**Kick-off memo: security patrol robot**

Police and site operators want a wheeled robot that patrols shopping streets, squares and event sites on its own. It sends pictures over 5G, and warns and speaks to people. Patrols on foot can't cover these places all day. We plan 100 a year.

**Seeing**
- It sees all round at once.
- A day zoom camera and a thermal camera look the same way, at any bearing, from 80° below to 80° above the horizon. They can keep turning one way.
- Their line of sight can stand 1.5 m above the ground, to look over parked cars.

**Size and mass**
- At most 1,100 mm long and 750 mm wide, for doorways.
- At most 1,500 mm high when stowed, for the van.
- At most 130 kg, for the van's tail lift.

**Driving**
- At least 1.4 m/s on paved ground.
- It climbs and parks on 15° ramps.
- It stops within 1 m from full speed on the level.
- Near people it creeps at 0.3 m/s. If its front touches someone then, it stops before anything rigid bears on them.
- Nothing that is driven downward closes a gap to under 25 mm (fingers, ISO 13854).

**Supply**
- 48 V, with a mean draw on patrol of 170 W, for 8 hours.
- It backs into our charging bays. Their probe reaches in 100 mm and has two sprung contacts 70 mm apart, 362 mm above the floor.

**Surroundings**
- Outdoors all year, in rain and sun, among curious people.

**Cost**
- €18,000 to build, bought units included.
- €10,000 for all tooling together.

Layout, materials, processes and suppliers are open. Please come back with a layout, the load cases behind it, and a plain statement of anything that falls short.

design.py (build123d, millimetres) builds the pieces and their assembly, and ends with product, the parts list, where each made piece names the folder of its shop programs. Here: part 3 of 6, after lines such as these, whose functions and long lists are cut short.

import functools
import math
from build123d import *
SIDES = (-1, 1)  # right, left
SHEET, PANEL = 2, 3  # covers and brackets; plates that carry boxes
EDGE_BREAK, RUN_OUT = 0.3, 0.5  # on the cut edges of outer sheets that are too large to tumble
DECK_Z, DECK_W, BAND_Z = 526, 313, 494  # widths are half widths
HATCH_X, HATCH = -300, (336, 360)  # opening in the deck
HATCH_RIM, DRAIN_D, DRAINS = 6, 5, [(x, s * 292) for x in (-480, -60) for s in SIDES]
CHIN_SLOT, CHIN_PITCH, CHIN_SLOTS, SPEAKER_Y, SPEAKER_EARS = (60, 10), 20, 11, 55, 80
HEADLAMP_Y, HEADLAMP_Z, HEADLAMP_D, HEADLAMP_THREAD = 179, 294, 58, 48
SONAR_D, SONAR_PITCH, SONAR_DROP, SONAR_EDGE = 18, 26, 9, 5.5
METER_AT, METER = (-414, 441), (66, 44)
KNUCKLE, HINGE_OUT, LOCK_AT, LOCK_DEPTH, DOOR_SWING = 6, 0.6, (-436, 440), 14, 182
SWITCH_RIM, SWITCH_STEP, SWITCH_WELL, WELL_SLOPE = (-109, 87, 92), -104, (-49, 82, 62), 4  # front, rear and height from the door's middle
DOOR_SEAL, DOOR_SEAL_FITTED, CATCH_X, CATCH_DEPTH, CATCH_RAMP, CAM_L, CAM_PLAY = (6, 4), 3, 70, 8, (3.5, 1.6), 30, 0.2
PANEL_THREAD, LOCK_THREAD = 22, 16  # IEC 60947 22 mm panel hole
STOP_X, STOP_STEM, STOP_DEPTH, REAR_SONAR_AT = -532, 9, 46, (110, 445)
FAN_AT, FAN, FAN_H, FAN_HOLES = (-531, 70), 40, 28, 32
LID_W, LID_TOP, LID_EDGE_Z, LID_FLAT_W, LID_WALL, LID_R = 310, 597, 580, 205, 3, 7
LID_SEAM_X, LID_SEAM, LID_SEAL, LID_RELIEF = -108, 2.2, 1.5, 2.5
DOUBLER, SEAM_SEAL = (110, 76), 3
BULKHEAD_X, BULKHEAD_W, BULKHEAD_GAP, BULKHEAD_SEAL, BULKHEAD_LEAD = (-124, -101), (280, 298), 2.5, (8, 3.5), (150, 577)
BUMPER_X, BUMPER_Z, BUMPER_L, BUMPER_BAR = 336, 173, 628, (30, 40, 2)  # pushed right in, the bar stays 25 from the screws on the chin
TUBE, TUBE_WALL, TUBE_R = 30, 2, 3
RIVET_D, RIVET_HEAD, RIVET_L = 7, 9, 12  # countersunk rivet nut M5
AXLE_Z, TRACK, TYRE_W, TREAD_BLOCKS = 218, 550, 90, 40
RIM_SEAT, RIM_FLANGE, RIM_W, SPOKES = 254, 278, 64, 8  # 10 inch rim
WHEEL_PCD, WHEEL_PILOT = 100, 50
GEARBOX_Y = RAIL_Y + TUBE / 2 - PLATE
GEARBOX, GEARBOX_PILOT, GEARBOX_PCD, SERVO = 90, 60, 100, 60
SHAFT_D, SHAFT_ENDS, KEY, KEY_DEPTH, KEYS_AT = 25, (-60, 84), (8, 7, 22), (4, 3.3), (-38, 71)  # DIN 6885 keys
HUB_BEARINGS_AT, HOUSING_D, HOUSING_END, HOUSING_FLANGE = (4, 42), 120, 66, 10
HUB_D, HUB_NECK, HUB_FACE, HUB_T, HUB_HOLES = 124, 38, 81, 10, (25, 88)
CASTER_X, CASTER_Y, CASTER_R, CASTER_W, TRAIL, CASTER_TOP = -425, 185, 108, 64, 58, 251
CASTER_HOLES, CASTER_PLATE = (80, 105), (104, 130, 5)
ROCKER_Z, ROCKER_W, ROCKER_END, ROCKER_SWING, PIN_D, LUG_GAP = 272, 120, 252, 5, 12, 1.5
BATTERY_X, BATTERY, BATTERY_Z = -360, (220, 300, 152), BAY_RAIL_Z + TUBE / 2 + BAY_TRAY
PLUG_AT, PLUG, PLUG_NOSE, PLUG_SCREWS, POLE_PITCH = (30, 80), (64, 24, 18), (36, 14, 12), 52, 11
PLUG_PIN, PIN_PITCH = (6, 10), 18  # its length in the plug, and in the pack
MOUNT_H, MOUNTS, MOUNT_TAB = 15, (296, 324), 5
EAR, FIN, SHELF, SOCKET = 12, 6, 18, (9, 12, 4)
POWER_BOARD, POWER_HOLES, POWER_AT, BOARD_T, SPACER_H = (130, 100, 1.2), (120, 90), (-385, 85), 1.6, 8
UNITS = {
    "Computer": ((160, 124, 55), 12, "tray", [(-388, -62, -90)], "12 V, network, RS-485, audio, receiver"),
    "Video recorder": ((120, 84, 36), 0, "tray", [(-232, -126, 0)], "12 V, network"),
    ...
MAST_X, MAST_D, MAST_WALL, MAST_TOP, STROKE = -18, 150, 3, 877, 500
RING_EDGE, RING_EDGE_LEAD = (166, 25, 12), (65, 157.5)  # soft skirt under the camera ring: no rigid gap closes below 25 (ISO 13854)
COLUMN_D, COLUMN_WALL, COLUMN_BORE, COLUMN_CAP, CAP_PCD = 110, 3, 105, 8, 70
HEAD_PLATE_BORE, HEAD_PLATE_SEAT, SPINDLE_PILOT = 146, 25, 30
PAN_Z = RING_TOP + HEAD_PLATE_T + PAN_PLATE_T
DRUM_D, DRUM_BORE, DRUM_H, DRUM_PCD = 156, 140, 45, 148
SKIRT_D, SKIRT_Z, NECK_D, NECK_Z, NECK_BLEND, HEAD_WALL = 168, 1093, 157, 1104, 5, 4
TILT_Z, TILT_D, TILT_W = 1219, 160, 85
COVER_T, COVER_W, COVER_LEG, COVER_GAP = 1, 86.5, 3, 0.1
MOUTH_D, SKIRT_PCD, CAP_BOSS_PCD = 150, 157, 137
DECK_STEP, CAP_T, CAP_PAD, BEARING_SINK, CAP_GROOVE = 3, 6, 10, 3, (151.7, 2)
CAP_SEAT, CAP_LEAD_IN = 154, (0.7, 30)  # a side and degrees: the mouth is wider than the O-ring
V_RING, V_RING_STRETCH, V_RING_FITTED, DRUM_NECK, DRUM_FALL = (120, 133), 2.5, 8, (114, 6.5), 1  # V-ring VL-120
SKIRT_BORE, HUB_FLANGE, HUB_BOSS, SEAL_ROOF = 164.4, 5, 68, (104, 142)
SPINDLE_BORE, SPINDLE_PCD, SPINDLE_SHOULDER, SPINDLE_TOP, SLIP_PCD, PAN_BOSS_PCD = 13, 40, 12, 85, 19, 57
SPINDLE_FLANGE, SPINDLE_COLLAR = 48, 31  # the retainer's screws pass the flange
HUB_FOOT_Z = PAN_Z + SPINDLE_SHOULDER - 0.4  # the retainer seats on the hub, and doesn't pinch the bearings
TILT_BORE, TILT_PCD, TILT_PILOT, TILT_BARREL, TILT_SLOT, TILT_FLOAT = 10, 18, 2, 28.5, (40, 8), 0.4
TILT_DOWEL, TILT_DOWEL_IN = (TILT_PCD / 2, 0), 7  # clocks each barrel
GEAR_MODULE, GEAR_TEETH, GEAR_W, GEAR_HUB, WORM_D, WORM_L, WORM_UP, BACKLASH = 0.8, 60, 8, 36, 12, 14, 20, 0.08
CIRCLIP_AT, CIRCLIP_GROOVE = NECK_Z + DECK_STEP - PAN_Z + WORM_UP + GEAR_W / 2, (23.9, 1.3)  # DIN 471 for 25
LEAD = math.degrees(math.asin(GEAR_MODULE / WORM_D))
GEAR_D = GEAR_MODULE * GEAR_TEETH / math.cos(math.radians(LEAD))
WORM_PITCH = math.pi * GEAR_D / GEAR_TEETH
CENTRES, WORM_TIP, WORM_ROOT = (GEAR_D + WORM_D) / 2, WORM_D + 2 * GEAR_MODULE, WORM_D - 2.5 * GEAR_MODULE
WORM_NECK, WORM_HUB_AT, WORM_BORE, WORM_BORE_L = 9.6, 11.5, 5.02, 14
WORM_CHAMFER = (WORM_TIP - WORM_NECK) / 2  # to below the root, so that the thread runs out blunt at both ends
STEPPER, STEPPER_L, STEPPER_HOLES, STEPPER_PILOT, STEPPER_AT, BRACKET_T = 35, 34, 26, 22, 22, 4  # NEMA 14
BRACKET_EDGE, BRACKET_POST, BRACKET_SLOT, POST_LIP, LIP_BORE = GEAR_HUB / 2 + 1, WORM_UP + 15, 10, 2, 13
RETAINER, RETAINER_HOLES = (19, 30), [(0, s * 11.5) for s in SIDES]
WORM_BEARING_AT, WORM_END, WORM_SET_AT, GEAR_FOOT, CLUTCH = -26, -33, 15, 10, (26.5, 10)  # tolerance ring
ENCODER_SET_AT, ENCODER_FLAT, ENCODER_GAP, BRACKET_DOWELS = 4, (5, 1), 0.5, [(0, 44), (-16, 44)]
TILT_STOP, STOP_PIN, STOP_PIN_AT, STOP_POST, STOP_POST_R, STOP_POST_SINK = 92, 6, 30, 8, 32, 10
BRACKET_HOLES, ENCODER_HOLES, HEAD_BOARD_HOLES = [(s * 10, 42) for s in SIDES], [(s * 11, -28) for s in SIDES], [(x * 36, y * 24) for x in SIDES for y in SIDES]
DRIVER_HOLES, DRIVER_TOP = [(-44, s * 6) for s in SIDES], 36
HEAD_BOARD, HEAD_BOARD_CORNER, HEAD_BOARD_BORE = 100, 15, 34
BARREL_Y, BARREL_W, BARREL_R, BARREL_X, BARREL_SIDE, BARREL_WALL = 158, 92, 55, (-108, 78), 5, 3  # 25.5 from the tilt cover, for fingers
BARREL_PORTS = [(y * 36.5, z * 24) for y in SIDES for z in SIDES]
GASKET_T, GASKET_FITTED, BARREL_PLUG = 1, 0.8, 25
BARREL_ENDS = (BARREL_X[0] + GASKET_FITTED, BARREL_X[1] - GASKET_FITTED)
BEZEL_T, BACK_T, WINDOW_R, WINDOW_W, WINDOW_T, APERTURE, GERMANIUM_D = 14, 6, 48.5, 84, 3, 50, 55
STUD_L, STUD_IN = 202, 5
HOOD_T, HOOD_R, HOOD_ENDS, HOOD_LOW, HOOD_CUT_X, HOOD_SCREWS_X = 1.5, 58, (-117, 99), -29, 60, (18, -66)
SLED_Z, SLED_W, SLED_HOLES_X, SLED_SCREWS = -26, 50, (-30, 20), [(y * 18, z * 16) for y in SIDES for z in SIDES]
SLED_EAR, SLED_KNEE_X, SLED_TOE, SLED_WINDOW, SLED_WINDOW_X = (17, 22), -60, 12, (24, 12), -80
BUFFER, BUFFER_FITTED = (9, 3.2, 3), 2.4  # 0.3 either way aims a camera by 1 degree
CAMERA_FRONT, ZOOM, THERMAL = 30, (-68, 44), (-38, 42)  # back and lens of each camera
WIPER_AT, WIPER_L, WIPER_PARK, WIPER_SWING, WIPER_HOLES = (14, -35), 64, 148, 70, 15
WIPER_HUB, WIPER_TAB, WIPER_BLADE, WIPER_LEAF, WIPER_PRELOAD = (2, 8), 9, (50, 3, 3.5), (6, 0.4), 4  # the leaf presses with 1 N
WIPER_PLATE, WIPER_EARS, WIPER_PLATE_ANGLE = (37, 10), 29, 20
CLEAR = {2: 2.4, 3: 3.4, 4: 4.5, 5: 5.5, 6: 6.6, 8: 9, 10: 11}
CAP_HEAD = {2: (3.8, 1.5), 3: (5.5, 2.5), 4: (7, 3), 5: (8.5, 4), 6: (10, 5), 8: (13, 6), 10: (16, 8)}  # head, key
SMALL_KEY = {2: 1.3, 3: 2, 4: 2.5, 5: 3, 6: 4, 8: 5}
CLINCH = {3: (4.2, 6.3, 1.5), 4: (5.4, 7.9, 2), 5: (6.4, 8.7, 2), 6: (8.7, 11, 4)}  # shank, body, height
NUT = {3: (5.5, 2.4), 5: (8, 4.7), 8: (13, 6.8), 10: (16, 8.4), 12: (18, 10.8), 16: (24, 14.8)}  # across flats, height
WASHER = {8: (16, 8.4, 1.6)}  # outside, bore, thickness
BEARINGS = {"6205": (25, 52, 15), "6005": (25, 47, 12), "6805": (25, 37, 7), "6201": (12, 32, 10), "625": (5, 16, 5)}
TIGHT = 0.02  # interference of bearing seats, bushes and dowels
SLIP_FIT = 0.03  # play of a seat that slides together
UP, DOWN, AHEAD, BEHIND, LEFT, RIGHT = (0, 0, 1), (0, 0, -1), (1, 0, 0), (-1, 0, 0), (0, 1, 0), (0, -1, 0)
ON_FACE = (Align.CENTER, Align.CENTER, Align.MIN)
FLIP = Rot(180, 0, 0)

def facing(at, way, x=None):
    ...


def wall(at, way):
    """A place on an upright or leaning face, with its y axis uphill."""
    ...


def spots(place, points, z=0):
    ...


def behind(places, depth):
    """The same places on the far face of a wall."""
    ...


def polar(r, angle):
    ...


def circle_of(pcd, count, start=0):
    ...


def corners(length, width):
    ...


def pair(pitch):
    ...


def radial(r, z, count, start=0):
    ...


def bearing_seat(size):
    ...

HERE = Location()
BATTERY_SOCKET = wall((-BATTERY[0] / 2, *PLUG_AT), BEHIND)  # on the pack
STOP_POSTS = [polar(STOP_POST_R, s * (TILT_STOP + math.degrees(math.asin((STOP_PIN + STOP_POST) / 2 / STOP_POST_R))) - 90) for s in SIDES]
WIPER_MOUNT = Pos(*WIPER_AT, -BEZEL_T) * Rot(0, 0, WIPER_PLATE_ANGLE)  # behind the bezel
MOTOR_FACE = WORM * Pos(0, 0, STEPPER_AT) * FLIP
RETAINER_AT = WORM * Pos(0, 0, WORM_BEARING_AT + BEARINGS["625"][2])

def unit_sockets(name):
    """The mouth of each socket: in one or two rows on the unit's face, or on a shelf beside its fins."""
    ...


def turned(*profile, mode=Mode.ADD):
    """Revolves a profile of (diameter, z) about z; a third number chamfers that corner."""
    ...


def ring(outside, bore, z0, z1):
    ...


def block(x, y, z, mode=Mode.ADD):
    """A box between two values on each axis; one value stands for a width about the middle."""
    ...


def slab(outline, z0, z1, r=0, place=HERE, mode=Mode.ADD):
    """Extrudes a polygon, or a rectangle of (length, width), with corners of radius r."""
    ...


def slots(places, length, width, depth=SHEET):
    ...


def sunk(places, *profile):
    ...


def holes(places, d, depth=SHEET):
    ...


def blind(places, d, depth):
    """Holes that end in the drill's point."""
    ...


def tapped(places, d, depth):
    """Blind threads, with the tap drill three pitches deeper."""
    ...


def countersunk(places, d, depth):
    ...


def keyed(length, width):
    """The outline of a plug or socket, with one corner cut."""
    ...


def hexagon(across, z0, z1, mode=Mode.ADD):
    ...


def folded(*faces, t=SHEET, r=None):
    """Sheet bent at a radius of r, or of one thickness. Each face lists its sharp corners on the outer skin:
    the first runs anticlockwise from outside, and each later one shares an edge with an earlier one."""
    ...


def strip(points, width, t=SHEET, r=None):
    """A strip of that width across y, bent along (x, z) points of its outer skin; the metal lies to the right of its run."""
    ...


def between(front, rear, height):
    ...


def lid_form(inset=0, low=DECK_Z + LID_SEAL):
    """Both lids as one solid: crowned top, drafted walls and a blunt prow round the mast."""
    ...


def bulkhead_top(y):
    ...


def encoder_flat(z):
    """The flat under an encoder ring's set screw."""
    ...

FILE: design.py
def make_pan_spindle():
    face = NECK_Z + DECK_STEP - PAN_Z
    root, near, far = CIRCLIP_GROOVE[0], CIRCLIP_AT, CIRCLIP_AT + CIRCLIP_GROOVE[1]
    with BuildPart() as spindle:
        turned((SPINDLE_BORE, -4, 0.5), (SPINDLE_PILOT - 0.05, -4, 0.5), (SPINDLE_PILOT - 0.05, 0), (SPINDLE_FLANGE, 0, 0.5), (SPINDLE_FLANGE, 6, 0.5), (SPINDLE_COLLAR, 6), (SPINDLE_COLLAR, SPINDLE_SHOULDER), (SHAFT_D, SPINDLE_SHOULDER), (SHAFT_D, near), (root, near), (root, far), (SHAFT_D, far), (SHAFT_D, SPINDLE_TOP, 0.5), (SPINDLE_BORE, SPINDLE_TOP))
        encoder_flat(face + ENCODER_SET_AT)
        holes(spots(HERE, circle_of(SPINDLE_PCD, 4, 45), 6), 4, 6)
        tapped(spots(HERE, circle_of(SLIP_PCD, 3, 90), SPINDLE_TOP), 3, 7)
    return spindle.part


def hub_blank():
    seat, low, skirt = BEARINGS["6005"][1] + SLIP_FIT, HUB_FOOT_Z - NECK_Z - DECK_STEP, SKIRT_Z - NECK_Z - DECK_STEP
    with BuildPart() as blank:
        turned((seat, low, 0.5), (HUB_BOSS, low, 0.5), (HUB_BOSS, skirt, 2), (SKIRT_D, skirt, 0.5), (SKIRT_D, -DECK_STEP), (MOUTH_D - 0.1, -DECK_STEP), (MOUTH_D - 0.1, 0, 0.5), (41, 0), (41, -BEARING_SINK), (seat, -BEARING_SINK))
    return blank.part


def make_pan_hub():
    """The floor of the head: bearings below, worm drive above. Its skirt hangs over the drum, and the V-ring's lip runs on the bare roof of a recess behind that.
    It slides over the bearings once they are on the spindle: an H7 seat with retaining compound."""
    low, skirt, under, roof = (z - NECK_Z - DECK_STEP for z in (HUB_FOOT_Z, SKIRT_Z, NECK_Z - HUB_FLANGE, PAN_Z + DRUM_H + V_RING_FITTED))
    with BuildPart() as hub:
        add(hub_blank())
        for (inner, outer), z in (((HUB_BOSS + 6, SKIRT_BORE), under), (SEAL_ROOF, roof)):
            turned((inner, skirt), (outer, skirt), (outer, z), (inner, z), mode=Mode.SUBTRACT)
        holes(spots(HERE, circle_of(SKIRT_PCD, 6), -DECK_STEP), CLEAR[3], HUB_FLANGE)
        tapped(behind(spots(HERE, circle_of(PAN_BOSS_PCD, 3), low), 0), 4, 10)
        holes(spots(HERE, BRACKET_HOLES), 5, -under)
        holes(spots(HERE, BRACKET_DOWELS), 3 - TIGHT, -under)
        tapped(spots(HERE, ENCODER_HOLES), 3, 7)
        holes(spots(HERE, DRIVER_HOLES), 3, -under)
    return hub.part


def make_pan_spacer():
    """Between the inner rings: the upper bearing is pressed home on it, with the spindle's flange on the anvil."""
    bore, _, width = BEARINGS["6005"]
    length = NECK_Z + DECK_STEP - BEARING_SINK - PAN_Z - SPINDLE_SHOULDER - 2 * width
    with BuildPart() as spacer:
        turned((bore + 0.2, 0, 0.3), (SPINDLE_COLLAR, 0, 0.3), (SPINDLE_COLLAR, length, 0.3), (bore + 0.2, length, 0.3))
    return spacer.part


def make_slip_ring_driver():
    """Takes the slip ring's rotor round with the head."""
    top, leg = DRIVER_TOP, -GEAR_D / 2 - 8
    with BuildPart() as driver:
        strip([(DRIVER_HOLES[0][0] - 6, SHEET), (leg, SHEET), (leg, top), (9, top)], 24)
        holes(spots(HERE, DRIVER_HOLES, SHEET), CLEAR[3])
        holes([Pos(0, 0, top)], 8.3)
    return driver.part


def make_pan_retainer():
    with BuildPart() as plate:
        ring(PAN_BOSS_PCD + 12, 41, 0, SHEET)
        holes(spots(HERE, circle_of(PAN_BOSS_PCD, 3), SHEET), CLEAR[4])
    return plate.part


# Worm drive, the same on pan and tilt


def wheel_blank(rim=GEAR_D + 2 * GEAR_MODULE):
    """Its counterbore takes the tolerance ring, which slips before a shove on the head can harm the teeth."""
    low, bore, (seat, depth) = WORM_UP - GEAR_W / 2, SHAFT_D + SLIP_FIT, CLUTCH
    with BuildPart() as blank:
        turned((seat, GEAR_FOOT, 0.3), (GEAR_HUB, GEAR_FOOT, 0.5), (GEAR_HUB, low), (rim, low), (rim, low + GEAR_W), (bore, low + GEAR_W, 0.3), (bore, GEAR_FOOT + depth), (seat, GEAR_FOOT + depth))
    return blank.part


def make_worm_wheel():
    pressure, pitch_r = math.radians(20), GEAR_D / 2
    involute = lambda a: math.tan(a) - a
    half = lambda r: math.degrees((WORM_PITCH - BACKLASH) / 2 / GEAR_D + involute(pressure) - involute(math.acos(pitch_r * math.cos(pressure) / r)))
    radii = (pitch_r - 1.25 * GEAR_MODULE, pitch_r, pitch_r + GEAR_MODULE)
    twist, step, low = math.degrees(GEAR_W * math.tan(math.radians(LEAD)) / pitch_r), 360 / GEAR_TEETH, WORM_UP - GEAR_W / 2
    with BuildPart() as wheel:
        with BuildSketch(Plane.XY.offset(low), mode=Mode.PRIVATE) as teeth:
            with BuildLine():
                for a in (k * step - twist / 2 for k in range(GEAR_TEETH)):
                    rise, fall = ([polar(r, a + s * half(r)) for r in radii] for s in SIDES)
                    ThreePointArc(*rise)
                    Line(rise[2], fall[2])
                    ThreePointArc(*fall[::-1])
                    Line(fall[0], polar(radii[0], a + step - half(radii[0])))
            make_face()
        add(Solid.extrude_linear_with_rotation(teeth.sketch.face(), (0, 0, low), (0, 0, GEAR_W), twist))
        holes([Pos(0, 0, low + GEAR_W)], GEAR_HUB + 2, GEAR_W)
        add(wheel_blank(GEAR_HUB + 4))
    return wheel.part


def worm_blank():
    end, half, journal = STEPPER_AT - 3, WORM_L / 2, WORM_BEARING_AT + BEARINGS["625"][2]
    with BuildPart() as blank:
        turned(
            (0, WORM_END), (5, WORM_END, 0.5), (5, journal), (7.5, journal), (7.5, -half), (WORM_TIP, -half, WORM_CHAMFER), (WORM_TIP, half - WORM_CHAMFER),
            (WORM_NECK, half), (WORM_NECK, WORM_HUB_AT), (12, WORM_HUB_AT), (12, end, 0.3), (0, end),
        )
        sunk([Pos(0, 0, end)], (0, 0), (WORM_BORE, 0), (WORM_BORE, -WORM_BORE_L), (4.8, -WORM_BORE_L), (4.8, -WORM_BORE_L - 0.6), (0, -WORM_BORE_L - 2.04))
    return blank.part


def make_worm():
    tip, root = WORM_TIP, WORM_ROOT
    gap = lambda d: WORM_PITCH / 4 + (d - WORM_D) / 2 * math.tan(math.radians(20))
    start = -4 * WORM_PITCH
    with BuildPart() as worm:
        add(worm_blank())
        with BuildSketch(Plane.XZ, mode=Mode.PRIVATE) as groove:
            Polygon(*[(d / 2, start + s * gap(d)) for d, s in ((root, -1), (tip + 0.4, -1), (tip + 0.4, 1), (root, 1))], align=None)
        one_turn = Solid.sweep(groove.sketch.face(), Wire([Edge.make_helix(WORM_PITCH, WORM_PITCH, root / 2, (0, 0, start))]), is_frenet=True)
        for k in range(8):
            add(Pos(0, 0, k * WORM_PITCH) * one_turn, mode=Mode.SUBTRACT)
        holes(radial(6, WORM_SET_AT, 1, 180), 3, 5)
    return worm.part


def make_worm_bracket():
    """Carries the stepper at one end, and at the other the bearing that takes the worm's thrust both ways."""
    seat, width = bearing_seat("625")
    near, far, inner = CENTRES - STEPPER / 2, CENTRES + STEPPER / 2, BRACKET_EDGE
    cheek, post = (STEPPER_AT - BRACKET_T, STEPPER_AT), (WORM_BEARING_AT - POST_LIP, WORM_BEARING_AT + width)
    with BuildPart() as bracket:
        block((post[0], STEPPER_AT), (inner, far), (0, BRACKET_T))
        block(cheek, (near, far), (0, WORM_UP + STEPPER / 2))
        block(post, (inner, 2 * CENTRES - inner), (0, BRACKET_POST))
        fillet([e for e in bracket.edges().filter_by(Axis.Z) if abs(e.center().X - cheek[0]) + abs(e.center().Y - inner) < 0.01], BRACKET_T)
        block(cheek, (near, CENTRES), (WORM_UP - BRACKET_SLOT / 2, WORM_UP + BRACKET_SLOT / 2), Mode.SUBTRACT)
        holes([MOTOR_FACE * FLIP], STEPPER_PILOT + 0.05, BRACKET_T)
        holes(spots(MOTOR_FACE * FLIP, corners(STEPPER_HOLES, STEPPER_HOLES)), CLEAR[3], BRACKET_T)
        holes([RETAINER_AT], seat, width)
        holes([RETAINER_AT], LIP_BORE, width + POST_LIP)
        holes(spots(RETAINER_AT, RETAINER_HOLES), CLEAR[3], width + POST_LIP)
        holes(spots(HERE, BRACKET_HOLES, BRACKET_T), CLEAR[5], BRACKET_T)
        holes(spots(HERE, BRACKET_DOWELS, BRACKET_T), 3 + TIGHT, BRACKET_T)
    return bracket.part

def make_worm_retainer():
    with BuildPart() as plate:
        slab(RETAINER, 0, PANEL, 3)
        holes([Pos(0, 0, PANEL)], LIP_BORE, PANEL)
        holes(spots(HERE, RETAINER_HOLES, PANEL), 3, PANEL)
    return plate.part


# Tilt axis


def tee(inset, stock=0):
    """The tilt housing's outside, or with an inset its room: a drum across a neck."""
    low = NECK_Z - TILT_Z
    with BuildPart() as form:
        with Locations(facing((0, 0, 0), LEFT, UP)):
            Cylinder(TILT_D / 2 - inset, 2 * (TILT_W + stock))
        with Locations(Pos(0, 0, low - stock)):
            Cylinder(NECK_D / 2 - inset, stock - low, align=ON_FACE)
        fillet(form.edges().filter_by(GeomType.BSPLINE), NECK_BLEND + inset)
        if not inset:
            turned((0, low - stock), (SKIRT_D, low - stock), (SKIRT_D, low + 10), (NECK_D, low + 18), (0, low + 18))
    return form.part


def cap_bosses(stock=0):
    with BuildPart() as bosses:
        for s in SIDES:
            for angle in range(0, 360, 90):
                slab([(CAP_BOSS_PCD / 2 - 6, -7), (TILT_D / 2 - 2, -7), (TILT_D / 2 - 2, 7), (CAP_BOSS_PCD / 2 - 6, 7)], -CAP_T - 15, stock - CAP_T, 4, wall((0, s * TILT_W, 0), (0, s, 0)) * Rot(0, 0, angle))
    return bosses.part


def make_tilt_housing():
    ends = [wall((0, s * TILT_W, 0), (0, s, 0)) for s in SIDES]
    foot, (side, angle) = Pos(0, 0, NECK_Z - TILT_Z) * FLIP, CAP_LEAD_IN
    mouth = CAP_SEAT + 2 * side
    with BuildPart() as housing:
        add(tee(0))
        add(tee(HEAD_WALL, 1), mode=Mode.SUBTRACT)
        add(cap_bosses())
        sunk(ends, (0, 0.5), (mouth, 0.5), (mouth, 0), (CAP_SEAT, -side / math.tan(math.radians(angle))), (CAP_SEAT, -CAP_T), (0, -CAP_T))
        holes([foot], MOUTH_D, DECK_STEP + 1)
        tapped([p for end in ends for p in spots(end, circle_of(CAP_BOSS_PCD, 4), -CAP_T)], 4, 8)
        tapped(spots(foot, circle_of(SKIRT_PCD, 6)), 3, 7)
    return housing.part


def tilt_cover_blank():
    """A sun cover over the upper half of the housing; its ends shed rain past the caps."""
    inner = TILT_D / 2 + COVER_GAP
    with BuildPart() as cover:
        with BuildSketch(Plane.XZ) as section:
            for r, mode in ((inner + COVER_T, Mode.ADD), (inner, Mode.SUBTRACT)):
                with Locations((0, -r)):
                    SlotOverall(4 * r, 2 * r, 90, mode=mode)
            with Locations((0, -COVER_LEG)):
                Rectangle(2 * TILT_D, TILT_D, align=(Align.CENTER, Align.MIN), mode=Mode.INTERSECT)
        extrude(section.sketch, COVER_W, both=True)
    return cover.part


def make_tilt_cover():
    with BuildPart() as cover:
        add(tilt_cover_blank())
        ends = cover.edges().group_by(Axis.Y)
        cut = {*ends[0], *ends[-1], *cover.edges().group_by(Axis.Z)[0]}
        chamfer([edge for edge in cut if edge.length > 2 * COVER_T], EDGE_BREAK)
    return cover.part


def make_tilt_cap():
    seat, outside, end = bearing_seat("6805")[0], CAP_SEAT - 0.1, -CAP_PAD - CAP_T
    root, (near, far) = CAP_GROOVE[0], (-CAP_PAD - (CAP_T - s * CAP_GROOVE[1]) / 2 for s in SIDES)
    with BuildPart() as cap:
        turned((35, end, 0.4), (outside, end, 0.5), (outside, near), (root, near), (root, far), (outside, far), (outside, -CAP_PAD, 0.5), (100, -CAP_PAD), (100, 0, 0.5), (seat, 0, 0.5), (seat, -CAP_PAD), (31, -CAP_PAD), (31, end + 5), (35, end + 5))
        countersunk(behind(spots(HERE, circle_of(CAP_BOSS_PCD, 4)), -end), 4, CAP_T)
        tapped(spots(HERE, BRACKET_HOLES), 5, 10)
        blind(spots(HERE, BRACKET_DOWELS), 3 - TIGHT, 6.5)
        blind(spots(HERE, STOP_POSTS), STOP_POST - TIGHT, STOP_POST_SINK + 0.5)
        tapped(spots(HERE, ENCODER_HOLES + HEAD_BOARD_HOLES), 3, 8)
    return cap.part


def make_tilt_shaft():
    """Drawn from the face of the left cap; hollow, with a slot for the camera leads."""
    middle = TILT_W - CAP_T - CAP_PAD
    reach = BARREL_Y - BARREL_W / 2 + TILT_PILOT
    start, end, shoulders = middle - reach, middle + reach, (WORM_UP + GEAR_W / 2, 2 * middle + BEARING_SINK - TILT_FLOAT)
    with BuildPart() as shaft:
        turned((TILT_BORE, start), (SHAFT_D, start, 0.5), (SHAFT_D, shoulders[0]), (TILT_BARREL, shoulders[0]), (TILT_BARREL, shoulders[1]), (SHAFT_D, shoulders[1]), (SHAFT_D, end, 0.5), (TILT_BORE, end))
        encoder_flat(ENCODER_SET_AT)
        holes(radial(TILT_BARREL / 2, STOP_PIN_AT, 1, -90), STOP_PIN - TIGHT, TILT_BARREL / 2)
        slots([facing((0, -TILT_BARREL / 2, middle), RIGHT, UP)], *TILT_SLOT, TILT_BARREL / 2)
        for face in (Pos(0, 0, start) * FLIP, Pos(0, 0, end)):
            tapped(spots(face, circle_of(TILT_PCD, 4, 45)), 3, 11)
            blind(spots(face, [TILT_DOWEL]), 3 - TIGHT, TILT_DOWEL_IN + 0.5)
    return shaft.part


def make_head_board():
    with BuildPart() as board:
        slab((HEAD_BOARD, HEAD_BOARD), 0, BOARD_T)
        chamfer(board.edges().filter_by(Axis.Z), HEAD_BOARD_CORNER)
        holes([Pos(0, 0, BOARD_T)], HEAD_BOARD_BORE, BOARD_T)
        holes(spots(HERE, HEAD_BOARD_HOLES, BOARD_T), 3.2, BOARD_T)
    return board.part


# Camera barrels: z runs along the line of sight, y is up


def flatted(r, width, z0, z1, mode=Mode.ADD):
    with BuildSketch(Plane.XY.offset(z0)) as shape:
        Circle(r)
        Rectangle(width, 2 * r + 2, mode=Mode.INTERSECT)
    extrude(shape.sketch, z1 - z0, mode=mode)


def barrel_section(z0, z1):
    flatted(BARREL_R, BARREL_W, z0, z1)
    with BuildSketch(Plane.XY.offset(z0)) as room:
        Circle(BARREL_R - BARREL_WALL)
        Rectangle(BARREL_W - 2 * BARREL_SIDE, 2 * BARREL_R, mode=Mode.INTERSECT)
        with Locations(*[(x + math.copysign(4, x), y + math.copysign(11, y)) for x, y in BARREL_PORTS]):
            RectangleRounded(16, 30, 4, mode=Mode.SUBTRACT)
    extrude(room.sketch, z1 - z0, mode=Mode.SUBTRACT)


def make_barrel():
    """An extrusion with four channels for the tie studs; the shaft meets it on -x, the hood on +x."""
    inner, outer = (facing((s * BARREL_W / 2, 0, 0), (s, 0, 0), UP) for s in SIDES)
    with BuildPart() as barrel:
        barrel_section(*BARREL_ENDS)
        slots([Pos(x, y - math.copysign(3, y), BARREL_ENDS[1]) * Rot(0, 0, 90) for x, y in BARREL_PORTS], CLEAR[3] + 6, CLEAR[3], BARREL_ENDS[1] - BARREL_ENDS[0])
        holes([inner], SHAFT_D + 0.05, TILT_PILOT)
        holes([inner], TILT_BORE, BARREL_SIDE)
        holes(spots(inner, circle_of(TILT_PCD, 4, 45)), CLEAR[3], BARREL_SIDE)
        holes(spots(inner, [TILT_DOWEL]), 3 + TIGHT, BARREL_SIDE)
        holes([outer], BARREL_PLUG, BARREL_SIDE)  # way in for the shaft screws
        holes(spots(outer, [(x, 0) for x in HOOD_SCREWS_X]), 4, BARREL_SIDE)
    return barrel.part


def make_barrel_gasket():
    with BuildPart() as gasket:
        barrel_section(-GASKET_T / 2, GASKET_T / 2)
        holes(spots(HERE, BARREL_PORTS, GASKET_T / 2), CLEAR[3], GASKET_T)
    return gasket.part


def make_barrel_bezel():
    """Every thread is behind it, so that it comes off with its window."""
    with BuildPart() as bezel:
        flatted(BARREL_R, BARREL_W, -BEZEL_T, 0)
        flatted(WINDOW_R + 0.2, WINDOW_W + 0.4, -WINDOW_T, 0, Mode.SUBTRACT)
        fillet(bezel.edges().filter_by(Axis.Z), 4)
        holes([HERE], APERTURE, BEZEL_T)
        holes([Pos(*WIPER_AT)], 4.5, BEZEL_T)
        tapped(behind(spots(HERE, BARREL_PORTS, -BEZEL_T) + spots(WIPER_MOUNT, pair(WIPER_EARS)), 0), 3, STUD_IN + 1)
    return bezel.part


def pane():
    flatted(WINDOW_R, WINDOW_W, -WINDOW_T, 0)


def make_thermal_mask():
    """The black face round the germanium disc."""
    with BuildPart() as mask:
        pane()
        fillet(mask.edges().filter_by(Axis.Z), 4)
        holes([HERE], GERMANIUM_D + 0.4, WINDOW_T)
    return mask.part


def make_barrel_back():
    with BuildPart() as back:
        flatted(BARREL_R, BARREL_W, -BACK_T, 0)
        holes(spots(HERE, BARREL_PORTS + SLED_SCREWS), CLEAR[3], BACK_T)
    return back.part


def make_camera_sled():
    """A channel, drawn with x along the line of sight and z up. Four screws draw its ears on to rubber buffers, and aim the camera from outside."""
    low, side, back, (reach, top) = SLED_Z - SHEET, SLED_W / 2 + 2 * SHEET, BARREL_X[0] + BUFFER_FITTED, SLED_EAR
    cheek = [(back, low), (CAMERA_FRONT, low), (CAMERA_FRONT, low + SLED_TOE), (SLED_KNEE_X, top), (back, top)]
    with BuildPart() as sled:
        folded(
            [(x, s * side, low) for x, s in ((back + 3 * SHEET, -1), (back + 3 * SHEET, 1), (CAMERA_FRONT, 1), (CAMERA_FRONT, -1))],
            *([(x, s * side, z) for x, z in cheek] for s in SIDES),
            *([(back, s * y, z) for y, z in ((side, -top), (side, top), (side - reach, top), (side - reach, -top))] for s in SIDES),
        )
        holes([Pos(x, 0, SLED_Z) for x in SLED_HOLES_X], CLEAR[3])
        holes([wall((back, y, z), BEHIND) for y, z in SLED_SCREWS], CLINCH[3][0])
        slots([wall((SLED_WINDOW_X, s * side, 0), (0, s, 0)) for s in SIDES], *SLED_WINDOW)  # for the camera's lead
    return sled.part


def make_left_hood():
    """A sun shield: flat on the barrel's outer side, rolled over its top."""
    corner_r, flat, stop = 6, 3, 140
    side = BARREL_W / 2
    centre = Vector(side - corner_r, math.sqrt((HOOD_R - corner_r) ** 2 + flat**2 - (side - corner_r) ** 2))
    start = math.degrees(math.atan2(centre.Y, centre.X) + math.atan2(flat, HOOD_R - corner_r))
    with BuildPart() as hood:
        with BuildSketch(Plane.XY.offset(HOOD_ENDS[0])):
            with BuildLine():
                for t in (0, HOOD_T):
                    Line((side + t, HOOD_LOW), (side + t, centre.Y))
                    Line(CenterArc(centre, corner_r + t, 0, start) @ 1, CenterArc((0, 0), HOOD_R + t, start, stop - start) @ 0)
                Line((side, HOOD_LOW), (side + HOOD_T, HOOD_LOW))
                Line(polar(HOOD_R, stop), polar(HOOD_R + HOOD_T, stop))
            make_face()
        extrude(amount=HOOD_ENDS[1] - HOOD_ENDS[0])
        outside = facing((side + HOOD_T, 0, 0), AHEAD, DOWN)
        slab([(-HOOD_CUT_X, HOOD_LOW), (-HOOD_ENDS[1], centre.Y - 5), (-HOOD_ENDS[1], HOOD_LOW)], -HOOD_T - 1, 1, place=outside, mode=Mode.SUBTRACT)
        holes(spots(outside, [(-x, 0) for x in HOOD_SCREWS_X]), CLEAR[4], HOOD_T)
    return hood.part


def make_right_hood():
    with BuildPart() as hood:
        add(mirror(make_left_hood(), Plane.YZ, mode=Mode.PRIVATE))
    return hood.part


def make_wiper_plate():
    with BuildPart() as plate:
        with BuildSketch():
            SlotOverall(*WIPER_PLATE)
        extrude(amount=-SHEET)
        holes([HERE], CLEAR[3])
        holes(spots(HERE, pair(WIPER_EARS)), CLEAR[3])
        countersunk(spots(HERE, pair(WIPER_HOLES)), 2, SHEET)
    return plate.part


def make_wiper_arm():
    low, top = WIPER_HUB
    with BuildPart() as arm:
        with BuildSketch(Plane.XY.offset(low)) as shape:
            Circle(5)
            SlotCenterPoint((WIPER_TAB / 2, 0), (WIPER_TAB, 0), WIPER_LEAF[0])
            fillet(shape.vertices().filter_by_position(Axis.X, 3, 5), 3)
        extrude(amount=top - low)
        holes([Pos(0, 0, top)], 3, top - low)
        holes([Pos(WIPER_TAB, 0, top)], 2, top - low)
        holes(radial(5, (low + top) / 2, 1, 180), 3, 5)
    return arm.part


def make_wiper_spring():
    """A leaf from the arm to the middle of the blade; the shaft's end and one screw locate it."""
    (width, t), middle = WIPER_LEAF, WIPER_L - WIPER_BLADE[0] / 2
    high, low = WIPER_HUB[1] + t, WIPER_BLADE[2] + t
    with BuildPart() as leaf:
        strip([(-4, high), (WIPER_TAB + 5, high), (middle - 4, low), (middle + 4, low)], width, t, 4 * t)
        holes([Pos(0, 0, high)], 3.2, t)
        holes([Pos(WIPER_TAB, 0, high)], CLEAR[2], t)
    return leaf.part


# Standard parts


@functools.cache
def standard(name):
    kind, size = name.split()
    numbers = [float(n) for n in size.lstrip("M").split("x")]
    d, length = numbers[0], numbers[-1]
    shank = [(0, -length), (d, -length, 0.12 * min(d, 5))]
    with BuildPart() as part:
        if kind == "ISO4762":
            head, key = CAP_HEAD[d]
            turned(*shank, (d, 0), (head, 0), (head, d, d / 10), (0, d))
            hexagon(key, 0.45 * d, d, Mode.SUBTRACT)
        elif kind == "ISO7380":
            turned(*shank, (d, 0), (1.9 * d, 0), (1.9 * d, 0.08 * d), (1.6 * d, 0.33 * d), (0.95 * d, 0.55 * d), (0, 0.55 * d))
            hexagon(SMALL_KEY[d], 0.1 * d, d, Mode.SUBTRACT)
        elif kind == "ISO10642":
            turned(*shank, (d, -0.62 * d), (2.24 * d, 0), (0, 0))
            hexagon(SMALL_KEY[d], -0.44 * d, 0, Mode.SUBTRACT)
        elif kind == "ISO4026":
            turned(*shank, (d, 0), (0, 0))
            hexagon(d / 2, -0.39 * length, 0, Mode.SUBTRACT)
        elif kind == "ROD":
            turned(*shank, (d, 0, 0.3), (0, 0))
        elif kind == "TAPPING":
            turned((0, -length), (0.4, -length), (d, 0.8 * d - length), (d, 0), (1.9 * d, 0), (1.9 * d, 0.83 * d, 0.7), (0, 0.83 * d))
        elif kind == "CLINCH":
            shank_d, body, height = CLINCH[d]
            turned((d, -0.9), (shank_d, -0.9), (shank_d, 0), (body, 0), (body, height), (d, height))
        elif kind in ("ISO4032", "ISO4035", "ISO7040"):
            across, height = NUT[d][0], d / 2 if kind == "ISO4035" else NUT[d][1]
            hexagon(across, 0, height)
            if kind == "ISO7040":
                turned((0, height), (0.94 * across, height), (0.8 * across, height + 0.3 * d), (0, height + 0.3 * d))
            holes([Pos(0, 0, 1.3 * d)], d, 1.3 * d)
        elif kind == "ISO7089":
            ring(*WASHER[d][:2], 0, WASHER[d][2])
        elif kind == "ORING":
            Torus((d + length) / 2, length / 2)
        else:  # dowel pins
            turned((0, 0), (d, 0, 0.3), (d, length, 0.3), (0, length))
    return part.part


@functools.cache
def make_ring(outside, bore, height):
    """Seals, washers and spacers."""
    with BuildPart() as part:
        ring(outside, bore, 0, height)
    return part.part


def make_bearing_inner(size):
    bore, outside, width = BEARINGS[size]
    return make_ring(bore + 0.32 * (outside - bore), bore, width)


def make_bearing_outer(size):
    bore, outside, width = BEARINGS[size]
    return make_ring(outside, bore + 0.32 * (outside - bore) + 0.4, width)


def make_rivet_nut():
    """As set, with its collar upset behind the tube's wall."""
    with BuildPart() as nut:
        collar = [(RIVET_D, -TUBE_WALL), (RIVET_HEAD, -TUBE_WALL), (RIVET_HEAD, -TUBE_WALL - 1.2, 0.4), (RIVET_D, -TUBE_WALL - 1.2)]
        turned((5, 0), (RIVET_HEAD, 0), (RIVET_D, (RIVET_D - RIVET_HEAD) / 2), *collar, (RIVET_D, -RIVET_L, 0.4), (5, -RIVET_L))
    return nut.part


def make_key():
    with BuildPart() as key:
        with BuildSketch():
            SlotOverall(KEY[2], KEY[0])
        extrude(amount=KEY[1])
    return key.part


def make_circlip():
    with BuildPart() as clip:
        ring(29.5, 23.9, 0, 1.2)
        block((0, 16), 3, (0, 1.2), Mode.SUBTRACT)
    return clip.part


def make_v_ring():
    """Stretched on its seat; its lip is drawn a little into the face that it presses on, and drags with 0.5 Nm at most."""
    bore, outside = V_RING[0] - V_RING_STRETCH, V_RING[1]
    with BuildPart() as seal:
        turned((bore, 0), (outside, 0), (outside, 3.4), (V_RING[0] + 5, 4.6), (outside, V_RING_FITTED - 0.5), (outside - 1, V_RING_FITTED + 0.3), (bore, 6))
    return seal.part


def make_rocker_bush():
    with BuildPart() as bush:
        turned((PIN_D, -6), (PIN_D + 2, -6, 0.3), (PIN_D + 2, 0), (20, 0), (20, 1), (PIN_D, 1))
    return bush.part


def make_ring_nut(thread):
    with BuildPart() as nut:
        ring(thread + 8, thread, 0, 6)
        for place in radial(thread / 2 + 4, 3, 4):
            slab((4, 6), -1.5, 0, place=place, mode=Mode.SUBTRACT)
    return nut.part


def make_grommet(hole, bore, length):
    with BuildPart() as grommet:
        turned((bore, -length), (hole + 0.3, -length, 0.5), (hole + 0.3, 0), (hole + 4, 0), (hole + 4, 1.5, 0.7), (bore, 1.5))
    return grommet.part


def make_blanking_plug():
    with BuildPart() as plug:
        turned((0, -5), (BARREL_PLUG + 0.4, -5, 0.8), (BARREL_PLUG + 0.4, 0), (BARREL_PLUG + 5, 0), (BARREL_PLUG + 5, 1.5, 0.7), (0, 1.5))
    return plug.part


def make_gland():
    with BuildPart() as gland:
        turned((0, -8), (12, -8), (12, 5.5), (16.8, 5.5), (16.8, 17), (12, 22), (0, 22))
        hexagon(15, 0, 3.5)
        holes([Pos(0, 0, 22)], 6.5, 30)
    return gland.part


# Bought units: wheels and drives, with z outward along the axle from the gearbox's face

TYRE_MID = TRACK / 2 - GEARBOX_Y


def rim_barrel(s):
    edge, seam = TYRE_MID + s * RIM_W / 2, TYRE_MID + RIM_W / 2 - 11
    turned((RIM_SEAT - 7, seam), (RIM_SEAT, seam), (RIM_SEAT, edge - s * 4), (RIM_FLANGE, edge - s * 4, 1), (RIM_FLANGE, edge, 1.5), (RIM_SEAT - 2, edge, 1), (RIM_SEAT - 7, edge - s * 4))


def make_tyre():
    r, w, bead = AXLE_Z, TYRE_W / 2, RIM_W / 2 - 4
    with BuildPart() as tyre:
        with BuildSketch(Plane.XZ * Pos(0, TYRE_MID)) as section:
            with BuildLine():
                ThreePointArc((r - 15, -w + 5), (r, 0), (r - 15, w - 5))
                ThreePointArc((r - 24, -w + 11), (r - 12, 0), (r - 24, w - 11))
                for s in SIDES:
                    ThreePointArc((r - 15, s * (w - 5)), (r - 42, s * w), (RIM_FLANGE / 2, s * bead))
                    Polyline((RIM_FLANGE / 2, s * bead), (RIM_SEAT / 2, s * bead), (RIM_SEAT / 2, s * (bead - 9)), (RIM_FLANGE / 2, s * (bead - 9)))
                    ThreePointArc((RIM_FLANGE / 2, s * (bead - 9)), (r - 44, s * (w - 7)), (r - 24, s * (w - 11)))
            make_face()
            with Locations(*[(r - drop, s * z) for s in SIDES for z, drop in ((8, 0), (24, 4))]):
                Rectangle(11, 4, mode=Mode.SUBTRACT)
        revolve(section.sketch, Axis.Z)
        rows = [(s * z, drop, s * slant, length, shift + s / 4) for s in SIDES for z, drop, slant, length, shift in ((16, 1, 25, 15, 0), (36, 8, 0, 22, 0.5))]
        with Locations(*[Rot(0, 0, (k + shift) * 360 / TREAD_BLOCKS) * Pos(r - drop, 0, TYRE_MID + z) * Rot(slant, -math.copysign(2.6 * drop, z), 0) for z, drop, slant, _, shift in rows for k in range(TREAD_BLOCKS)]):
            Box(9, 5, 18, mode=Mode.SUBTRACT)
    return tyre.part


def make_inner_rim():
    """The black part of the split rim, with the disc that bolts to the hub."""
    with BuildPart() as rim:
        rim_barrel(-1)
        turned((WHEEL_PILOT + 0.2, HUB_FACE), (136, HUB_FACE), (RIM_SEAT - 20, TYRE_MID - 4), (RIM_SEAT - 4, TYRE_MID - 4), (RIM_SEAT - 4, TYRE_MID), (RIM_SEAT - 20, TYRE_MID), (136, HUB_FACE + 6), (WHEEL_PILOT + 0.2, HUB_FACE + 6))
        holes(spots(HERE, circle_of(WHEEL_PCD, 4, 45), HUB_FACE + 6), CLEAR[10], 6)
    return rim.part


def make_outer_rim():
    """The bright part, with its swept spokes and centre cap."""
    face, reach = TYRE_MID + RIM_W / 2, RIM_SEAT / 2 - 1
    with BuildPart() as rim:
        rim_barrel(1)
        with BuildSketch(mode=Mode.PRIVATE) as spoke:
            with BuildLine():
                ThreePointArc((32, 4), (70, 6.5), (104, 3))
                Polyline((104, 3), polar(reach, 4), polar(reach, -10), (104, -11))
                ThreePointArc((104, -11), (70, -1), (32, -4))
                Line((32, -4), (32, 4))
            make_face()
        with BuildSketch(Plane.XY.offset(face - 11)):
            with PolarLocations(0, SPOKES, 180 / SPOKES):
                add(spoke.sketch)
        extrude(amount=9)
        turned((56, HUB_FACE + 6), (74, HUB_FACE + 6), (74, face, 1), (64, face), (64, face + 6, 3), (0, face + 6), (0, face + 2), (56, face + 2))
    return rim.part


def make_gearbox():
    middle = -GEARBOX / 2 - 10
    with BuildPart() as case:
        slab((GEARBOX, GEARBOX), -GEARBOX, 0, 8)
        ring(GEARBOX_PILOT, 44, 0, HUB_BEARINGS_AT[0] - 0.5)
        with Locations(wall((-GEARBOX / 2, 0, middle), BEHIND)):
            Cylinder(33, 25, align=ON_FACE)
        holes([HERE], 40.4, GEARBOX)
        holes(spots(HERE, circle_of(GEARBOX_PCD, 4, 45)), 8, 18)
    return case.part


def make_gearbox_output():
    nose, web = HUB_BEARINGS_AT[0], SHAFT_ENDS[0] - 1
    with BuildPart() as sleeve:
        turned((SHAFT_D, -GEARBOX), (40, -GEARBOX), (40, 0), (33, 0), (33, nose), (SHAFT_D, nose), (SHAFT_D, web), (CLEAR[8], web), (CLEAR[8], web - 6), (SHAFT_D, web - 6))
        block((0, SHAFT_D / 2 + KEY_DEPTH[1]), KEY[0], (web, nose), Mode.SUBTRACT)
    return sleeve.part


def make_servo():
    """Motor, then brake and encoder, along -x."""
    face = wall((-GEARBOX / 2 - 25, 0, -GEARBOX / 2 - 10), BEHIND)
    with BuildPart() as servo:
        slab((SERVO, SERVO), 0, 88, 7, face)
        slab((SERVO - 4, SERVO - 4), 88, 122, 12, face)
        with Locations(face * Pos(0, 0, 122)):
            Cylinder(24, 20, align=ON_FACE)
        for z in (70, 89, 108):  # sockets of motor, brake and encoder
            slab((20, 12), z - 7, z + 7, 2, face * Pos(0, -SERVO / 2 - 3))
    return servo.part


# Casters: drawn about the swivel axis, standing on the floor


def make_caster_plate():
    under = CASTER_TOP - CASTER_PLATE[2]
    with BuildPart() as plate:
        slab(CASTER_PLATE[:2], under, CASTER_TOP, 10)
        turned((0, 220.5), (26, 220.5), (26, 223.8), (16, 223.8), (16, 238.2), (76, 238.2, 2), (76, under), (0, under))
        holes(spots(HERE, corners(*CASTER_HOLES), CASTER_TOP), CLEAR[8], CASTER_PLATE[2])
    return plate.part


def make_caster_fork():
    inside = CASTER_W / 2 + 5
    with BuildPart() as fork:
        slab([(36, 229), (-40, 229), (-TRAIL - 20, CASTER_R - 18), (-TRAIL + 12, CASTER_R - 22), (22, 200)], -inside - 5, inside + 5, 9, wall((0, 0, 0), RIGHT))
        block(200, 2 * inside, (0, 224), Mode.SUBTRACT)
        turned((0, 229), (72, 229), (72, 238, 2), (0, 238))
        holes([Pos(0, 0, 238)], 16.2, 14)
        with Locations(wall((-TRAIL, 0, CASTER_R), RIGHT)):
            Cylinder(6, 2 * inside + 36)
        for s in SIDES:
            slab(circle_of(21, 6), 0, 9, place=wall((-TRAIL, s * (inside + 5), CASTER_R), (0, s, 0)))
    return fork.part


def make_caster_hub():
    half = [(12.1, CASTER_W / 2 + 4.8), (34, CASTER_W / 2 + 4.8), (34, 6), (88, 6), (98, 20), (104, 26), (122, 26), (122, 23), (106, 23)]
    with BuildPart() as hub:
        turned(*[(d, s * z) for s in (1, -1) for d, z in half[::s]])
    return hub.part


def make_caster_tyre():
    r, w = CASTER_R, CASTER_W / 2
    with BuildPart() as tyre:
        with BuildSketch(Plane.XZ) as section:
            with BuildLine():
                ThreePointArc((r - 9, -w + 3), (r, 0), (r - 9, w - 3))
                for s in SIDES:
                    ThreePointArc((r - 9, s * (w - 3)), (r - 24, s * w), (61, s * 23))
                    Line((61, s * 23), (53, s * 23))
                Line((53, -23), (53, 23))
            make_face()
        revolve(section.sketch, Axis.Z)
        with Locations(*[Rot(0, 0, (k + s / 4) * 12) * Pos(r - 4, 0, s * (w - 12)) * Rot(0, -s * 20, 0) for s in SIDES for k in range(30)]):
            Box(9, 6, 28, mode=Mode.SUBTRACT)
    return tyre.part


# Bought units: electrics


def make_battery():
    """Its only poles lie sunk in a keyed socket in the rear face."""
    length, width, depth = PLUG_NOSE
    with BuildPart() as battery:
        slab(BATTERY[:2], 0, BATTERY[2], 6)
        chamfer(battery.edges().group_by(Axis.Z)[0], 2)
        slab(keyed(length + 0.4, width + 0.4), -depth - 0.5, 0, place=BATTERY_SOCKET, mode=Mode.SUBTRACT)
        holes(spots(BATTERY_SOCKET, pair(PIN_PITCH), -depth), PLUG_PIN[0], PLUG_PIN[1] + 1)
        holes(spots(BATTERY_SOCKET, pair(PLUG_SCREWS)), 4, 10)
    return battery.part


def make_battery_plug():
    with BuildPart() as plug:
        slab(PLUG[:2], 0, PLUG[2], 2)
        slab(keyed(*PLUG_NOSE[:2]), -PLUG_NOSE[2], 0)
        holes(behind(spots(HERE, pair(PIN_PITCH)), PLUG_NOSE[2]), *PLUG_PIN)
        holes(spots(HERE, pair(PLUG_SCREWS), PLUG[2]), CLEAR[4], PLUG[2])
    return plug.part


def make_plug_contact():
    d, length = PLUG_PIN
    with BuildPart() as pin:
        turned((0, -length), (d, -length, 1), (d, length), (0, length))
    return pin.part


def make_unit(name):
    """A boxed unit with a mounting ear at each end; a cut corner keys each socket."""
    (length, width, height), fins, *_ = UNITS[name]
    with BuildPart() as unit:
        slab((length, width), 0, height - FIN * bool(fins), 3)
        slab((length + 2 * EAR, 24), 0, SHEET, 4)
        if fins:
            block(length, (width / 2 - SHELF, width / 2), (height / 2, height), Mode.SUBTRACT)
        for k in range(fins):
            slab((length - 8, 2), height - FIN, height, place=Pos(0, (k + 0.5) * (width - SHELF) / fins - width / 2))
        for place in unit_sockets(name).values():
            slab(keyed(*SOCKET[:2]), -SOCKET[2], 0, place=place)
        holes(spots(HERE, pair(length + EAR), SHEET), CLEAR[4])
    return unit.part


def make_rubber_mount():
    with BuildPart() as mount:
        turned((0, -6), (5, -6), (5, 0), (20, 0), (20, 2), (17, MOUNT_H / 2), (20, MOUNT_H - 2), (20, MOUNT_H), (5, MOUNT_H), (5, MOUNT_H - 7), (0, MOUNT_H - 7))
    return mount.part


def make_headlamp():
    with BuildPart() as lamp:
        turned((0, -26), (HEADLAMP_THREAD, -26, 1), (HEADLAMP_THREAD, 0), (HEADLAMP_D, 0), (HEADLAMP_D, 3, 1.5), (HEADLAMP_D - 6, 3), (HEADLAMP_D - 6, 1.5), (0, 1.5))
        sunk(spots(HERE, circle_of(33, 6, 30), 1.5), (0, 0), (15, 0), (5, -7), (0, -7))
    return lamp.part


def make_sonar():
    with BuildPart() as sonar:
        turned((0, -20), (SONAR_D, -20, 1), (SONAR_D, 0), (SONAR_D + 4, 0), (SONAR_D + 4, 2, 1), (15, 2), (15, 1), (0, 1))
    return sonar.part


def make_speaker():
    with BuildPart() as speaker:
        with BuildSketch():
            Circle(33)
            SlotOverall(SPEAKER_EARS + 12, 12)
        extrude(amount=4)
        turned((0, 4), (62, 4), (36, 16), (36, 28), (0, 28))
        sunk([FLIP], (0, 0), (56, 0), (20, -11), (0, -9))
        holes(spots(HERE, pair(SPEAKER_EARS), 4), 4, 4)
    return speaker.part


def panel_stem(depth):
    turned((0, -depth), (PANEL_THREAD, -depth, 1), (PANEL_THREAD, 0), (0, 0))


def make_meter():
    with BuildPart() as meter:
        panel_stem(20)
        slab(METER, 0, 4, 2)
        slab((METER[0] - 10, METER[1] - 10), 3.5, 4, mode=Mode.SUBTRACT)
    return meter.part


def make_stop_button():
    with BuildPart() as button:
        panel_stem(STOP_STEM)
        turned((0, -STOP_STEM - 6), (18, -STOP_STEM - 6), (18, -STOP_STEM), (0, -STOP_STEM))
        turned((0, 0), (30, 0), (30, 10), (20, 10), (20, 16), (40, 18), (40, 28, 4), (0, 30))
    return button.part


def make_stop_contacts():
    with BuildPart() as contacts:
        slab((30, 40), -STOP_DEPTH, -STOP_STEM, 2)
        holes([Pos(0, 0, -STOP_STEM)], 18, 6)
    return contacts.part


def make_key_switch():
    with BuildPart() as switch:
        panel_stem(36)
        turned((0, 0), (28, 0), (28, 6, 1), (16, 6), (16, 10, 1), (0, 10))
        block(1.5, 8, (3, 10), Mode.SUBTRACT)
    return switch.part


def make_isolator():
    with BuildPart() as isolator:
        panel_stem(36)
        turned((0, 0), (34, 0), (34, 8, 2), (0, 8))
        slab((8, 32), 8, 22, 3)
    return isolator.part


def make_charging_socket():
    with BuildPart() as socket:
        panel_stem(22)
        turned((0, 0), (28, 0), (28, 8, 1), (18, 8), (18, 1), (0, 1))
    return socket.part


def make_fan():
    """Its filter pad is left off"""
    with BuildPart() as fan:
        slab((FAN, FAN), 0, FAN_H, 4)
        holes([Pos(0, 0, FAN_H)], FAN - 2, FAN_H)
        turned((0, 4), (20, 4, 2), (20, FAN_H), (0, FAN_H))
        for angle in (0, 60, 120):
            slab((FAN - 1, 3), FAN_H - 2, FAN_H, place=Rot(0, 0, angle))
        with Locations(*[Rot(0, 0, k * 72) * Pos(13, 0, FAN_H / 2) * Rot(50, 0, 0) for k in range(5)]):
            Box(9, 14, 1)
        holes(spots(HERE, corners(FAN_HOLES, FAN_HOLES), FAN_H), 3, FAN_H)
    return fan.part


def make_hinge_leaf(s):
    """s = -1: on the flank, with the pin; s = 1: on the door."""
    along = wall((0, 0, HINGE_OUT), RIGHT)
    with BuildPart() as leaf:
        for y0, y1 in ((-30, -10.2), (10.2, 30)) if s < 0 else ((-10, 10),):
            with Locations(along * Pos(0, 0, y0)):
                Cylinder(KNUCKLE / 2 - 0.2, y1 - y0, align=ON_FACE)
            block((0, s * (KNUCKLE / 2 - 0.4)), (y0, y1), (-SHEET, HINGE_OUT))
            block((0, s * 5), (y0, y1), (-SHEET - 1.2, -SHEET))
        block((s * 4, s * 20), 60, (-SHEET - 1.2, -SHEET))
        with Locations(along):
            Cylinder(1.2 + 0.03 * s, 50, mode=Mode.ADD if s < 0 else Mode.SUBTRACT)
    return leaf.part


def make_lock_body():
    with BuildPart() as lock:
        turned((10.1, 0.2 - LOCK_DEPTH), (LOCK_THREAD, 0.2 - LOCK_DEPTH), (LOCK_THREAD, 0), (22, 0), (22, 3, 1.5), (10.1, 3))
    return lock.part

def make_lock_plug():
    with BuildPart() as plug:
        turned((0, -LOCK_DEPTH), (10, -LOCK_DEPTH), (10, 3), (0, 3))
        block(7, 7, (-LOCK_DEPTH - 1.8, -LOCK_DEPTH))
        block(1.5, 7, (-4, 3), Mode.SUBTRACT)
        holes([Pos(0, 0, -LOCK_DEPTH - 1.8) * FLIP], 5, 9)
    return plug.part


def make_lock_cam():
    with BuildPart() as cam:
        strip([(-8, -LOCK_DEPTH), (15, -LOCK_DEPTH), (21, -CATCH_DEPTH - CAM_PLAY), (CAM_L, -CATCH_DEPTH - CAM_PLAY)], 14)
        block(7.1, 7.1, (-LOCK_DEPTH - SHEET, -LOCK_DEPTH), Mode.SUBTRACT)
    return cam.part


def make_proximity_switch(length):
    """M8 barrel, sensing at z = 0."""
    with BuildPart() as switch:
        turned((0, 0), (8, 0, 0.5), (8, length), (6, length), (6, length + 4), (0, length + 4))
    return switch.part


def make_safety_edge():
    with BuildPart() as edge:
        slab([(-19, 0), (7, 0), (5, 23), (-17, 23)], -BUMPER_L / 2 - 6, BUMPER_L / 2 + 6, place=facing((0, 0, 0), AHEAD, LEFT))  # over the plugs too
        fillet(edge.edges().filter_by(Axis.X).group_by(Axis.Z)[-1], 8)
    return edge.part


def make_ring_edge():
    """Stuck on inside the circle of the ring's screws; its rim folds back from them."""
    outside, height, band = RING_EDGE
    with BuildPart() as edge:
        turned((COLUMN_D + 4, -height, 2), (MAST_D, -height), (outside, -band), (outside, 0), (COLUMN_D + 4, 0))
    return edge.part


def make_lid_seal():
    with BuildPart() as seal:
        with BuildSketch(Plane.XY.offset(DECK_Z)):
            rim = Face(lid_form().faces().sort_by(Axis.Z)[0].outer_wire().moved(Pos(0, 0, -DECK_Z - LID_SEAL)))
            add(offset(rim, -1, mode=Mode.PRIVATE))
            add(offset(rim, -3.5, mode=Mode.PRIVATE), mode=Mode.SUBTRACT)
        extrude(amount=LID_SEAL + 0.7, dir=UP)  # the lids squeeze it by a third
    return seal.part


def make_seam_seal():
    """On the edge of the front lid; the rear lid squeezes it by a quarter."""
    with BuildPart() as seal:
        add(lid_form())
        add(lid_form(LID_WALL, DECK_Z - 20), mode=Mode.SUBTRACT)
        block((LID_SEAM_X + LID_SEAM / 2 - SEAM_SEAL, LID_SEAM_X + LID_SEAM / 2), 2 * DECK_W, (DECK_Z, LID_TOP + 1), Mode.INTERSECT)
    return seal.part


def make_bulkhead_seal():
    (width, t), ys = BULKHEAD_SEAL, [s * y for s in SIDES for y in (LID_FLAT_W, BULKHEAD_W[1])[::s]]
    with BuildPart() as seal:
        slab([(y, bulkhead_top(y) + rise) for rise, way in ((0, 1), (t, -1)) for y in ys[::way]], 0, width, place=wall((BULKHEAD_X[0] + 2 * SHEET, 0, 0), AHEAD))
    return seal.part


def make_door_seal():
    """The door squeezes it by a quarter."""
    (width, t), (front, _, height), low = DOOR_SEAL, SWITCH_WELL, -SHEET - DOOR_SEAL_FITTED
    with BuildPart() as seal:
        slab(between(front - width, CATCH_X + SHEET + width, height + 2 * width), low, low + t, 5 + width)
        slab(between(front, CATCH_X + SHEET, height), low, low + t, 5, mode=Mode.SUBTRACT)
    return seal.part


def make_hatch_rim():
    with BuildPart() as rim:
        slab([side + 2 * HATCH_RIM for side in HATCH], 0, HATCH_RIM, 15 + HATCH_RIM)
        slab(HATCH, 0, HATCH_RIM, 15, mode=Mode.SUBTRACT)
    return rim.part
